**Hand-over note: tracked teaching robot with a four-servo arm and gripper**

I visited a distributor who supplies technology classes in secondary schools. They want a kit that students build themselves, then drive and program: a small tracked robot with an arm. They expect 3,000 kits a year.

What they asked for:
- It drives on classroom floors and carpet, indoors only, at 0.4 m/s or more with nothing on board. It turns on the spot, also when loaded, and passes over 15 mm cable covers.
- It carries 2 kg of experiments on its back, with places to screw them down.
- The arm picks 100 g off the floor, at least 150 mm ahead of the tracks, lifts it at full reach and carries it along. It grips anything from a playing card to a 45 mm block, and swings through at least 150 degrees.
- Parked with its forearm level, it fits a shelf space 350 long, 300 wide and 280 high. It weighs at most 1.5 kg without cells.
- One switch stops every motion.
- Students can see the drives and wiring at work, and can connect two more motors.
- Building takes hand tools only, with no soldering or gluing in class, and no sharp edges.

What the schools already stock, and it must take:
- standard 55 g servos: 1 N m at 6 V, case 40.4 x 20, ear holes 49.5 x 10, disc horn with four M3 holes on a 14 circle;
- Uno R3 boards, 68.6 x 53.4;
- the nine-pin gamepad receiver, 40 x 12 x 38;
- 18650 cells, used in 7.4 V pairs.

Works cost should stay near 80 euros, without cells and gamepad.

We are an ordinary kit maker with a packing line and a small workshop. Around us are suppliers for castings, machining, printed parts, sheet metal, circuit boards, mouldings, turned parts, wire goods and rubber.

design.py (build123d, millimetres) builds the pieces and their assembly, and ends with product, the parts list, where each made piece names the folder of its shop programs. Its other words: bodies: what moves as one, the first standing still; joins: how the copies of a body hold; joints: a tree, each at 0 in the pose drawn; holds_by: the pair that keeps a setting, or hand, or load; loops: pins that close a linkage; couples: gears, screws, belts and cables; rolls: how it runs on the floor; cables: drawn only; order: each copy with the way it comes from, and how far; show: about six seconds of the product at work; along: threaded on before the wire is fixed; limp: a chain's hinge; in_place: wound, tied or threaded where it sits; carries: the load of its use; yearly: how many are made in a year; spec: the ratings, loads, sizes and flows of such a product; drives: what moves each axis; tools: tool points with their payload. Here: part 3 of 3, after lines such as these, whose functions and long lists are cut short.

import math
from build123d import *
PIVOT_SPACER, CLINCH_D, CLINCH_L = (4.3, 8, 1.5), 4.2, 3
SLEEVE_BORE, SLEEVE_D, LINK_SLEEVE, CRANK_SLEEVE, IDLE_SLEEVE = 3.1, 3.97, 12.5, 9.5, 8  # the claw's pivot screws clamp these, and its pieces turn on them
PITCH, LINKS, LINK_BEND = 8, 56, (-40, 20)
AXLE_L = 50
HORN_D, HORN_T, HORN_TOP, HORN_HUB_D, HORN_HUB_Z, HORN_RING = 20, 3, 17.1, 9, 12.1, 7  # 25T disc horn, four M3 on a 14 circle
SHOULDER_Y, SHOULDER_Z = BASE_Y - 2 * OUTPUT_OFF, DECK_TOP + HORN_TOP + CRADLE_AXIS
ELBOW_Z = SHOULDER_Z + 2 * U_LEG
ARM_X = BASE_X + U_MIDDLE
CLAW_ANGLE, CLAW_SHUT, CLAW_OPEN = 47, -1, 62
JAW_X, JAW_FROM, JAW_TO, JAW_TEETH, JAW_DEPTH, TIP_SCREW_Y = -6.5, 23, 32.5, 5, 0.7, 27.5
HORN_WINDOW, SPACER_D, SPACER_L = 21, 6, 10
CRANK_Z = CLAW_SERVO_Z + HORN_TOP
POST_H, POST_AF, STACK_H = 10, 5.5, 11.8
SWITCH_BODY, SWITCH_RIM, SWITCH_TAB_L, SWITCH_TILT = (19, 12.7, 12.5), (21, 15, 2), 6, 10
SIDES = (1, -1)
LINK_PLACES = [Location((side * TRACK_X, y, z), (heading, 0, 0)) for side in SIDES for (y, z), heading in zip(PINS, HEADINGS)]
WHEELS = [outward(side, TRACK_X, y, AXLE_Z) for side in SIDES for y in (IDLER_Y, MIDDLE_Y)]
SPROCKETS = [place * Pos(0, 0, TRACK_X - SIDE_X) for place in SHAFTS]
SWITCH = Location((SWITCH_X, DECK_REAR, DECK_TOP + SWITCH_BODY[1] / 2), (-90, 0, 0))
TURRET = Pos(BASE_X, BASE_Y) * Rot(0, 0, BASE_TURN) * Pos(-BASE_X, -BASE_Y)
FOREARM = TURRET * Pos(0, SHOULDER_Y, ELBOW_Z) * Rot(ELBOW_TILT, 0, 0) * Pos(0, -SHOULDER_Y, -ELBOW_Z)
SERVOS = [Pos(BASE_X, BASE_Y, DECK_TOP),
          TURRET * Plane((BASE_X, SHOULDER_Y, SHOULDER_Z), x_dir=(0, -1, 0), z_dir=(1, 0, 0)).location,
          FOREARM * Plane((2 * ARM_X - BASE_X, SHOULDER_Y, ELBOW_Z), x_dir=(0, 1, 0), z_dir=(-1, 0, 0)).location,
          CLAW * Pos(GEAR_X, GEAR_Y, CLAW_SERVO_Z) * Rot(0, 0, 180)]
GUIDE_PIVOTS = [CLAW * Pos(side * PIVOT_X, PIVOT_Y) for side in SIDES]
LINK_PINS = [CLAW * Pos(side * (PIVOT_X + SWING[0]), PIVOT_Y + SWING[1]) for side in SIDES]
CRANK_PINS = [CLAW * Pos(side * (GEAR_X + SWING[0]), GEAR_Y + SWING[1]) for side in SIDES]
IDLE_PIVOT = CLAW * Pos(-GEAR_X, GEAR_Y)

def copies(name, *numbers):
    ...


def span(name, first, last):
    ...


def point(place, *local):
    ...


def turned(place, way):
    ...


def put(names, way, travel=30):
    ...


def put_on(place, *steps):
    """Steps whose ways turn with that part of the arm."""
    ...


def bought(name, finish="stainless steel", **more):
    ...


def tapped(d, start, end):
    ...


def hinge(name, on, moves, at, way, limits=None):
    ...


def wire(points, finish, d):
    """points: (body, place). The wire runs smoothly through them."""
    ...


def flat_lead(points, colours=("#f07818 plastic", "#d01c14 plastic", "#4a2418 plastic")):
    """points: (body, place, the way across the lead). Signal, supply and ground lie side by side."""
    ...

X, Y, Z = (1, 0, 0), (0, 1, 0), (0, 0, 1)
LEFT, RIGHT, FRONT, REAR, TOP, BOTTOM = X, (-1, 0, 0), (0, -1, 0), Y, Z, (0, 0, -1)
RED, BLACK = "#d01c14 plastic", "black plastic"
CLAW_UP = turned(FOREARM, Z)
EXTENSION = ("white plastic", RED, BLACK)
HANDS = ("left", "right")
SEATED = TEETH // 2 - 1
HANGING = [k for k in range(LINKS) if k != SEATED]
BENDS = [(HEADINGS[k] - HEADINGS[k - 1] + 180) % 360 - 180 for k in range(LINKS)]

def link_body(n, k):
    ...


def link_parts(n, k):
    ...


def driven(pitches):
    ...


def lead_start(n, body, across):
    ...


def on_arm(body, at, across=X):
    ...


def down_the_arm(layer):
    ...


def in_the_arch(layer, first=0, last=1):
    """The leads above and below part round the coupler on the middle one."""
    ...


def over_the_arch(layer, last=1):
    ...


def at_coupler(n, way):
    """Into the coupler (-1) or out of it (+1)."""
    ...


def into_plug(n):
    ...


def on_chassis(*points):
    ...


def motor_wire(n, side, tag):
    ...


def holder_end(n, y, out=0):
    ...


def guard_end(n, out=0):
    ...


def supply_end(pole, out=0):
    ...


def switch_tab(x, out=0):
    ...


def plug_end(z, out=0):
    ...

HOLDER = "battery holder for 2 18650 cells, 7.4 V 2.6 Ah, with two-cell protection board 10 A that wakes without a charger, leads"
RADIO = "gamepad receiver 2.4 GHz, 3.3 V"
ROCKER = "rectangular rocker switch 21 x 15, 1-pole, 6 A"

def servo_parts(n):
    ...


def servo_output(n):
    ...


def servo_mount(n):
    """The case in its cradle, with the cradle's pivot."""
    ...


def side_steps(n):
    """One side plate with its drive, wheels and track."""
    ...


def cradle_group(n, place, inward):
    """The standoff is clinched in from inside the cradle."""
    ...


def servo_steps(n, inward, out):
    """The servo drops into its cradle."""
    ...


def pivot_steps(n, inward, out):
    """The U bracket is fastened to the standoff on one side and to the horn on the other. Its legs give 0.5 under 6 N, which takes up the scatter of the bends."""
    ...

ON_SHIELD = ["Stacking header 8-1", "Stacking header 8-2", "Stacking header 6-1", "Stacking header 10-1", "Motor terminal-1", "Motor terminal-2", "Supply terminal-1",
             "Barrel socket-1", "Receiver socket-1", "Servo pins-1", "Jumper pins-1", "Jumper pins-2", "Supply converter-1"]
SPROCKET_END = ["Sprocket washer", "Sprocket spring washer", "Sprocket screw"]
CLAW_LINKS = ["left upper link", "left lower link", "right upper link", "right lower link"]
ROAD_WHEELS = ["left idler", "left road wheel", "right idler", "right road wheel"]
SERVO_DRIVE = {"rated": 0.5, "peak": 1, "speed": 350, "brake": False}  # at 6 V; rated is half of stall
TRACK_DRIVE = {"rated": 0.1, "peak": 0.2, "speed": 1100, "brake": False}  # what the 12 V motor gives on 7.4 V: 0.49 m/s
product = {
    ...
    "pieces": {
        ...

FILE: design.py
        "Supply converter": bought("step-up converter module, 4.5 to 8.5 V in, 9 V 0.5 A out, surface mount", BLACK, material="FR4", grams=1.5),

        **{f"{name} jumper": bought("jumper cap, 2.54 mm pitch, 3 A", colour, material="PBT-GF30", grams=0.1) for name, colour in (("Supply", "#e8c020 plastic"), ("Mode", RED))},
        "Barrel socket": bought("DC barrel socket PJ-102AH, 5.5 x 2.1, for boards, 24 V 5 A", BLACK, material="PBT-GF30", grams=1.5),
        "Barrel plug": bought("DC barrel plug 5.5 x 2.1, 5 A", BLACK, material="PVC", grams=3.5),
        "Receiver socket": bought("gamepad socket, 9 pins, upright", BLACK, material="ABS", grams=5),
        "Receiver": bought(RADIO, BLACK, material="ABS", grams=11),
        "Receiver lamp": bought(RADIO, "#30c040 plastic", material="PC", grams=0.01),
        "Servo pins": bought("header connector 3x4, 2.54 mm pitch, straight", BLACK, material="PBT-GF30", grams=0.8),
        "Servo plug": bought("servo plug, 3 pins, 2.54 mm pitch, supply in the middle", BLACK, material="PA6", grams=0.4),
        "Lead coupler": bought("servo extension connector, 3 pins, 2.54 mm pitch, on a 150 mm lead", BLACK, material="PA6", grams=1.2),
        "Cell holder": bought(HOLDER, BLACK, material="PP", grams=11),
        "Holder eyelets": bought(HOLDER, "brass", material="brass", grams=1),
        "Holder springs": bought(HOLDER, "nickel", material="spring steel", grams=0.6, flexible=True),
        "Protection board": bought(HOLDER, BLACK, material="FR4", grams=3),
        "Power switch": bought(ROCKER, BLACK, material="PA6", grams=2.8),
        "Switch rocker": bought(ROCKER, "#e03020 plastic", material="PA6", grams=0.9),
        **{name: bought("cable tie 2.5 x 100, nylon, 80 N", BLACK, material="PA6", grams=0.3, flexible=True) for name in ("Switch tie", "Arm tie", "Shoulder tie")},
        "Arm spiral wrap": bought("spiral cable wrap 6 mm", BLACK, material="HDPE", grams=0.5, flexible=True),
        "Arch spiral wrap": bought("spiral cable wrap 6 mm", BLACK, material="HDPE", grams=0.7, flexible=True),

        "Post": bought("brass board post, hexagon 5.5 x 10, tapped M3 through", "brass", material="brass", grams=1.7, threads=[tapped(3, (0, 0, 0), (0, 0, POST_H))]),
        "Servo spacer": bought("aluminium round spacer M3 x 10, threaded, outside 6", "aluminium", material="aluminium", grams=0.6, threads=[tapped(3, (0, 0, 0), (0, 0, SPACER_L))]),
        "Pivot spacer": bought("nylon spacer washer 4.3 x 8 x 1.5", "white plastic", material="PA6", grams=0.05),
        **{f"{name} sleeve": bought(f"brass spacer sleeve for M3, 4 e8 x {length:g}", "brass", material="brass", grams=round(0.041 * length, 2))
           for name, length in (("Link", LINK_SLEEVE), ("Crank", CRANK_SLEEVE), ("Idle", IDLE_SLEEVE))},
        "Ear bush": bought("flanged servo bush for M3, 4.3 x 2.3, flange 7", "nickel", material="brass", grams=0.27),
        "Bearing standoff": bought(f"STANDOFF M3x{CLINCH_L}", "zinc steel"),
        **{name: bought("large washer ISO7093 M4, 12 x 1", material="stainless steel", grams=0.8) for name in ("Side washer", "Deck washer", "Axle wide washer")},
        **{f"{name} spring washer": bought("spring lock washer M3, DIN 127 B, 3.1 x 6.2 x 0.8", "zinc steel", material="spring steel", grams=0.11) for name in ("Motor", "Post", "Claw")},
        **{f"{name} spring washer": bought("spring lock washer M4, DIN 127 B, 4.1 x 7.6 x 0.9", "zinc steel", material="spring steel", grams=0.18)
           for name in ("Side", "Deck", "Axle", "Sprocket")},
        "Axle bolt": bought(f"ISO4762 M4x{AXLE_L}", "blackened steel"),
        # Screws that have neither lock nut nor spring washer come with a dry patch of thread lock; none of them touches acrylic or ABS.
        **{name: bought(f"{standard} with thread lock", "blackened steel") for name, standard in (
            ("Horn screw", "ISO7380 M3x5"), ("Claw horn screw", "ISO7380 M3x6"), ("Set screw", "ISO4026 M3x3"))},
        **{name: bought(f"{standard} with thread lock") for standard, names in {
            "ISO4762 M3x8": ["Bearing screw"], "ISO7045 M3x6": ["Spline screw", "Board screw"], "ISO7045 M3x8": ["Ear screw", "Lug screw"],
            "ISO7045 M3x10": ["Tip screw"], "ISO7380 M3x8": ["Spacer screw", "Bracket screw", "Root screw"], "ISO10642 M3x8": ["Sunk spacer screw"]}.items() for name in names},
        **{name: bought(standard) for standard, names in {
            "ISO4762 M4x10": ["Sprocket screw"], "ISO4762 M4x14": ["Side bolt"], "ISO4762 M4x16": ["Deck bolt"], "ISO10642 M3x12": ["Holder screw"],
            "ISO7045 M3x8": ["Web screw", "Claw servo screw"], "ISO7045 M3x10": ["Motor screw", "Post screw"], "ISO7045 M3x14": ["Base servo screw", "Idle crank screw"],
            "ISO7045 M3x16": ["Crank screw"], "ISO7045 M3x18": ["Link screw"],
            "ISO4032 M3": ["Ear nut", "Bracket nut", "Root nut", "Lug nut", "Tip nut"],
            "ISO4032 M4": ["Side nut", "Deck nut", "Axle jam nut", "Axle nut"], "ISO10511 M3": ["Base servo nut", "Holder nut", "Web nut", "Link nut", "Crank nut"],
            "ISO7089 M3": ["Ear washer", "Base servo washer", "Motor washer", "Post washer", "Holder washer"],
            "ISO7089 M4": ["Sprocket washer", "Axle washer"]}.items() for name in names},
    },
    "bodies": {
        "chassis": ["Deck-1"],
        **{f"{side} sprocket": [f"Gearmotor shaft-{n}", f"Coupling-{n}", *span("Set screw", 2 * n - 1, 2 * n), *span("Sprocket half", 2 * n - 1, 2 * n),
                                *[f"{name}-{n}" for name in SPROCKET_END], *link_parts(n - 1, SEATED)] for n, side in enumerate(HANDS, 1)},
        **{link_body(n, k): link_parts(n, k) for n in (0, 1) for k in HANGING},
        **{name: [f"Outer wheel disc-{n}", f"Inner wheel disc-{n}", *span("Tyre", 2 * n - 1, 2 * n)] for n, name in enumerate(ROAD_WHEELS, 1)},
        "turret": servo_output(1) + servo_mount(1),
        "upper arm": servo_output(2) + servo_output(3) + [*span("U bracket", 1, 2), *span("Web screw", 1, 2), *span("Web nut", 1, 2), *span("Bearing outer ring", 1, 2),
                                                          "Arm tie-1", "Shoulder tie-1", "Arm spiral wrap-1"],
        "forearm": servo_mount(2) + ["Claw bracket-1", "Adapter disc-1", "Claw plate-1", "Servo case-4", "Servo lid screws-4", "Idle crank screw-1", "Crank nut-3",
                                     *span("Servo spacer", 1, 4), *span("Claw servo screw", 1, 4), *span("Claw spring washer", 1, 4), *span("Ear bush", 1, 4),
                                     *span("Pivot spacer", 1, 5), *span("Link sleeve", 1, 2), "Idle sleeve-1"]
        + [c for name in ("Bracket screw", "Bracket nut", "Claw lug", "Root screw", "Root nut", "Lug screw", "Lug nut", "Spacer screw", "Sunk spacer screw", "Link screw", "Link nut")
           for c in span(name, 1, 2)],
        "drive crank": servo_output(4) + ["Drive crank-1"],
        "idle crank": ["Idle crank-1"],
        **{f"{side} finger": [*span("Finger", 2 * n - 1, 2 * n), f"Tip screw-{n}", f"Tip nut-{n}", f"Crank screw-{n}", f"Crank nut-{n}", f"Link screw-{n + 2}", f"Link nut-{n + 2}",
                              f"Crank sleeve-{n}", f"Link sleeve-{n + 2}"] for n, side in enumerate(HANDS, 1)},
        **{name: [f"Guide link-{n}"] for n, name in enumerate(CLAW_LINKS, 1)},
        "rocker": ["Switch rocker-1"],
    },
    "joins": [
        *[[f"Track pin-{n}", f"Track link-{n}", "press"] for n in range(1, 2 * LINKS + 1)],
        *[[f"Outer wheel disc-{n}", f"Inner wheel disc-{n}", "glue"] for n in range(1, 5)],  # solvent cement
        *[[f"Tyre-{2 * n - k}", f"{disc} wheel disc-{n}", "press"] for n in range(1, 5) for k, disc in enumerate(("Outer", "Inner"))],
        *[[f"Bearing outer ring-{n}", f"U bracket-{n}", "press"] for n in (1, 2)],
        *[[f"Bearing standoff-{n}", f"Servo cradle-{n}", "press"] for n in (1, 2)],
        *[[part, "Shield-1", "solder"] for part in ON_SHIELD],
        *[[part, "Controller sockets-1", "press"] for part in ON_SHIELD[:4]],
        *[[part, "Servo pins-1", "press"] for part in span("Servo plug", 1, 4)],
        ["Receiver-1", "Receiver socket-1", "press"], ["Barrel plug-1", "Barrel socket-1", "press"],
        ["Supply jumper-1", "Jumper pins-1", "press"], ["Mode jumper-1", "Jumper pins-2", "press"],
        ["Switch tie-1", "Power switch-1", "tie"], ["Switch tie-1", "Deck-1", "tie"], ["Arm tie-1", "U bracket-2", "tie"], ["Arm tie-1", "Arm spiral wrap-1", "tie"],
        ["Shoulder tie-1", "U bracket-1", "tie"],
    ],
    "joints": [
        # Each servo turns 180 degrees. The base can use 168 of them, as the boards stand in its way on both sides; its horn is fitted with the servo at its own end stop
        # on the right, and the controller keeps the limit on the left. Leaning right back, the arm touches the receiver; swung round over the front holder, it meets this just below level.
        hinge("base", "chassis", "turret", point(SERVOS[0], 0, 0, HORN_TOP), Z, [-16, 152]),
        hinge("shoulder", "turret", "upper arm", point(TURRET, ARM_X, SHOULDER_Y, SHOULDER_Z), turned(TURRET, X), [-45, 135]),
        hinge("elbow", "upper arm", "forearm", point(TURRET, ARM_X, SHOULDER_Y, ELBOW_Z), turned(TURRET, X), [-125, 55]),
        hinge("gripper", "forearm", "drive crank", point(SERVOS[3], 0, 0, HORN_TOP), CLAW_UP, [CLAW_SHUT - CLAW_ANGLE, CLAW_OPEN - CLAW_ANGLE]),
        hinge("idle crank", "forearm", "idle crank", point(IDLE_PIVOT, 0, 0, CRANK_Z), CLAW_UP),
        hinge("left finger", "drive crank", "left finger", point(CRANK_PINS[0], 0, 0, CRANK_Z), CLAW_UP),
        hinge("right finger", "idle crank", "right finger", point(CRANK_PINS[1], 0, 0, CRANK_Z), CLAW_UP),
        *[hinge(name, "forearm", name, point(GUIDE_PIVOTS[k // 2]), CLAW_UP) for k, name in enumerate(CLAW_LINKS)],
        *[hinge(f"{side} track", "chassis", f"{side} sprocket", point(place), X) for side, place in zip(HANDS, SPROCKETS)],
        *[hinge(link_body(n, k), link_body(n, k - 1), link_body(n, k), point(LINK_PLACES[n * LINKS + k]), X, [round(end - BENDS[k], 1) for end in LINK_BEND]) | {"limp": True}
          for n in (0, 1) for k in HANGING[SEATED:] + HANGING[:SEATED]],
        *[hinge(name, "chassis", name, point(place), X) for name, place in zip(ROAD_WHEELS, WHEELS)],
        hinge("power switch", "chassis", "rocker", point(SWITCH), Z, [0, 2 * SWITCH_TILT]) | {"holds_by": ["Switch rocker-1", "Power switch-1"]},
    ],
    "loops": [*[{"between": [name, name.split()[0] + " finger"], "at": point(LINK_PINS[k // 2]), "axis": CLAW_UP} for k, name in enumerate(CLAW_LINKS)],
              *[{"between": [link_body(n, SEATED - 1), link_body(n, SEATED)], "at": point(LINK_PLACES[n * LINKS + SEATED]), "axis": list(X)} for n in (0, 1)]],
    "couples": [{"follows": "idle crank", "drive": "gripper", "ratio": -1, "between": ["Idle crank-1", "Drive crank-1"]}],
    "drives": [
        *[{"joint": joint, "by": [f"Servo case-{n}", f"Servo output-{n}"], **SERVO_DRIVE} for n, joint in enumerate(("base", "shoulder", "elbow", "gripper"), 1)],
        *[{"joint": f"{side} track", "by": [f"Gearmotor-{n}", f"Gearmotor shaft-{n}"], **TRACK_DRIVE}
          for n, side in enumerate(HANDS, 1)],
    ],
    "tools": [{"on": "Finger-1", "at": point(LINK_PINS[0], JAW_X, TIP_SCREW_Y, 0), "payload_kg": 0.1}],
    "carries": [{"on": ["Deck-1"], "newtons": 20}],
    # Track rail: rear holder, 7.4 V, through the power switch, the barrel plug and a 4 A fuse on the shield, to four H-bridges (from 4 V, 2 A peak; a stalled motor takes 1.2).
    #   Two drive the tracks, whose wires run from the left motor terminal through the deck; the right terminal has the other two, for motors that the user adds.
    #   It feeds the controller through the supply jumper, a diode and the 9 V step-up converter, and the controller gives the receiver its 3.3 V.
    # Servo rails: front holder, 7.4 V, through the supply terminal and a fuse (holds 7 A, trips at 14) to two converters of 6 V 5 A, one for base and shoulder, one for elbow and claw.
    #   A servo takes 2.5 A stalled, and has its supply and pulse from the servo pins. With 0.2 ohm in the pack, gripping and holding at full reach (4.6 A) leave it 6 V;
    #   with all four stalled (9 A) the rails follow the pack down to 5.2 V and stay on. The elbow's and the claw's 300 mm leads have extensions.
    # The converters run only while the track rail is on, and the diode keeps a USB lead from feeding that rail: the switch stops every drive. There is no other stop button.
    # The user fits four cells that give 10 A, and charges them off the robot. On both holders the rear bay's spring feeds the protection board, which the black lead leaves;
    # the red one leaves the front bay's plate.
    "cables": [
        *flat_lead(lead_start(0, "chassis", Y) + [("chassis", p, across) for p, across in (
            ((42, -34, 46), (-1, 1, 0)), ((32, -19, 50), (-1, -1, 0)), ((18, -13, 57), (0, -1, 0)), ((17.6, -12.6, 66), (0, -1, 0)), ((8, -7, 71), (0, -0.3, 1)), ((5.6, 8, 73), Z),
            ((5.6, 30, 79), Z), ((13, 46, 87), Z), ((21, 46, 95), (1, 0, 1)), ((14, 28, 105), X), ((5, 12, 110), X), ((-2, 5, 114), X))] + into_plug(0)),
        *flat_lead(lead_start(1, "turret", Z) + [on_arm("turret", (-13, -79, 104), (1, 0.5, 0)), on_arm("turret", (-10, -67, 121)), on_arm("turret", (-9, -52, 124))] + over_the_arch(1)
                   + [("chassis", p, X) for p in ((22, 66, 139), (13, 58, 130), (4, 42, 125), (-4, 20, 119))] + into_plug(1)),
        *flat_lead(lead_start(2, "forearm", Z) + [on_arm("forearm", (6, -35, 200), Z), on_arm("upper arm", (-12, -37, 199), (1, 0, 1))] + down_the_arm(-1) + over_the_arch(-1)
                   + at_coupler(0, -1)),
        *flat_lead(at_coupler(0, 1) + [("chassis", p, X) for p in ((10, 92, 106), (6, 74, 96), (3, 46, 99), (-2, 30, 111), (-6, 18, 115.5))] + into_plug(2), EXTENSION),
        *flat_lead(lead_start(3, "forearm", Y) + [on_arm("forearm", (-14, -112, 228), (1, 1, 0)), on_arm("forearm", (-20, -85, 215)), on_arm("upper arm", (-21, -55, 215)),
                                                  on_arm("upper arm", (-21, -37, 207))] + down_the_arm(1) + over_the_arch(0, 0.3) + at_coupler(1, -1)),
        *flat_lead(at_coupler(1, 1) + in_the_arch(0, 0.7) + [("chassis", p, X) for p in ((31, 67, 135), (27, 64, 112), (18, 48, 102), (6, 32, 108), (-3, 21, 112))] + into_plug(3), EXTENSION),
        *[motor_wire(n, side, tag) for n, (side, tag) in enumerate((side, tag) for side in SIDES for tag in SIDES)],
        wire(on_chassis(holder_end(0, -1), holder_end(0, -1, 3), (-4, 4, 68), (-40, 16, 67), (-68, 26, 69), (-85, 26, 83), supply_end(-1, 9), supply_end(-1)), RED, 2),
        wire(on_chassis(guard_end(0), guard_end(0, 5), (-40, 36.5, 68), (-66, 36, 74), (-79, 32, 87), supply_end(1, 8), supply_end(1)), BLACK, 2),
        wire(on_chassis(holder_end(1, -1), holder_end(1, -1, 5), (-41, 53, 72), switch_tab(7, 5), switch_tab(7)), RED, 1.5),
        wire(on_chassis(switch_tab(0), switch_tab(0, 5), (-58, 47, 79), (-82, 32, 82), (-108, 6, 88), plug_end(0.8, 7), plug_end(0.8)), RED, 1.5),
        wire(on_chassis(guard_end(1), guard_end(1, 4), (-35, 77, 74), (-40, 68, 77), (-46, 52, 78), (-56, 44, 75), (-84, 33, 76), (-111, 7, 84), plug_end(-0.8, 8), plug_end(-0.8)), BLACK, 1.5),
    ],
    "order": [
        {"put": ["Deck-1"]},
        put(servo_parts(1), TOP, 40), put(span("Ear washer", 1, 4), TOP), put(span("Base servo screw", 1, 4), TOP),
        put(span("Base servo washer", 1, 4), BOTTOM), put(span("Base servo nut", 1, 4), BOTTOM),
        put(span("Post", 1, 4), TOP), *[put(span(name, 1, 4), BOTTOM) for name in ("Post washer", "Post spring washer", "Post screw")],
        put(span("Angle bracket", 1, 4), BOTTOM), *[put(span(name, 1, 4), TOP) for name in ("Deck washer", "Deck spring washer", "Deck bolt")],
        put(span("Deck nut", 1, 4), BOTTOM),
        *side_steps(1), *side_steps(2),
        *[put([f"Cell holder-{n}", f"Holder eyelets-{n}", f"Holder springs-{n}", f"Protection board-{n}"], TOP) for n in (1, 2)],
        put(span("Holder screw", 1, 4), TOP), put(span("Holder washer", 1, 4), BOTTOM, 60), put(span("Holder nut", 1, 4), BOTTOM, 60),
        put(["Power switch-1", "Switch rocker-1"], TOP), {"put": ["Switch tie-1"], "in_place": "tied"},
        put("Horn-1", TOP), put("Spline screw-1", TOP), cradle_group(1, TURRET, LEFT), put("@cradle 1", TOP), put(span("Horn screw", 1, 4), TOP),
        *put_on(TURRET, *servo_steps(1, LEFT, RIGHT)),
        {"group": "upper arm", "steps": put_on(
            TURRET, {"put": ["U bracket-1"]}, put(["Bearing outer ring-1", "Bearing inner ring-1"], RIGHT), put("U bracket-2", TOP),
            put(["Bearing outer ring-2", "Bearing inner ring-2"], LEFT), put(span("Web screw", 1, 2), BOTTOM, 70), put(span("Web nut", 1, 2), TOP, 70))},
        put("@upper arm", TOP, 40), *put_on(TURRET, *pivot_steps(1, LEFT, RIGHT)),
        cradle_group(2, FOREARM, RIGHT),
        {"group": "forearm", "steps": put_on(
            FOREARM, {"put": ["Claw plate-1"]}, put("Claw lug-1", TOP), put("Claw lug-2", BOTTOM), put(span("Lug screw", 1, 2), BOTTOM), put(span("Lug nut", 1, 2), TOP),
            put("Adapter disc-1", REAR), put("Claw bracket-1", REAR), put(span("Root screw", 1, 2), REAR), put(span("Root nut", 1, 2), FRONT, 60),
            put(span("Servo spacer", 1, 4), TOP), put(span("Spacer screw", 1, 2), BOTTOM), put(span("Sunk spacer screw", 1, 2), BOTTOM),
            put(servo_parts(4), TOP), put(span("Ear bush", 1, 4), TOP), put(span("Claw spring washer", 1, 4), TOP), put(span("Claw servo screw", 1, 4), TOP, 40),
            put("Horn-4", BOTTOM), put("Spline screw-4", BOTTOM), put("Drive crank-1", BOTTOM), put(span("Claw horn screw", 1, 4), BOTTOM),
            put("Idle sleeve-1", BOTTOM), put("Pivot spacer-5", BOTTOM), put("Idle crank-1", BOTTOM), put("Idle crank screw-1", BOTTOM), put("Crank nut-3", TOP),
            put(span("Crank sleeve", 1, 2), BOTTOM), put(copies("Finger", 2, 4), TOP), put(copies("Finger", 1, 3), TOP), put(span("Link sleeve", 1, 4), BOTTOM),
            put(span("Tip screw", 1, 2), BOTTOM), put(span("Tip nut", 1, 2), TOP),
            put(span("Crank screw", 1, 2), BOTTOM), put(span("Crank nut", 1, 2), TOP),
            put(copies("Pivot spacer", 2, 4), BOTTOM), put(copies("Guide link", 2, 4), BOTTOM), put(span("Link screw", 1, 4), BOTTOM),
            put(copies("Pivot spacer", 1, 3), TOP), put(copies("Guide link", 1, 3), TOP), put(span("Link nut", 1, 4), TOP),
            put("@cradle 2", REAR, 50), put(span("Bracket screw", 1, 2), TOP), put(span("Bracket nut", 1, 2), BOTTOM), *servo_steps(2, RIGHT, LEFT))},
        put("@forearm", TOP, 40), *put_on(FOREARM, *pivot_steps(2, RIGHT, LEFT)),
        put(["Controller-1", "Controller sockets-1", "Controller USB socket-1"], TOP), put(span("Board screw", 1, 3), TOP),
        {"group": "shield", "steps": [{"put": ["Shield-1"]}, *[put(part, TOP) for part in ON_SHIELD]]}, put("@shield", TOP),
        put(["Receiver-1", "Receiver lamp-1"], TOP), put("Barrel plug-1", RIGHT), put(["Supply jumper-1", "Mode jumper-1"], TOP, 10),
        *[put(plug, TOP, 10) for plug in span("Servo plug", 1, 4)], put(span("Lead coupler", 1, 2), TOP),
        {"put": ["Arch spiral wrap-1"], "in_place": "wound"}, {"put": ["Arm spiral wrap-1"], "in_place": "wound"},
        {"put": ["Arm tie-1", "Shoulder tie-1"], "in_place": "tied"},
    ],
    "rolls": {"along": list(FRONT), "wheels": []},
    "show": [
        *[driven(k) for k in range(1, SEATED + 1)],
        {"move": {"shoulder": 90, "elbow": -50, "gripper": 15}, "seconds": 1.4},
        {"move": {"gripper": -35}, "seconds": 0.6},
        {"move": {"shoulder": 20, "elbow": -20}, "seconds": 1},
        *[driven(k) for k in range(SEATED)[::-1]],
        {"move": {"base": 90}, "seconds": 1},
        {"move": {"gripper": 15}, "seconds": 0.4},
    ],
    "spec": {"size": [256, 300, 248], "grams": 1350, "volts": 7.4},
}
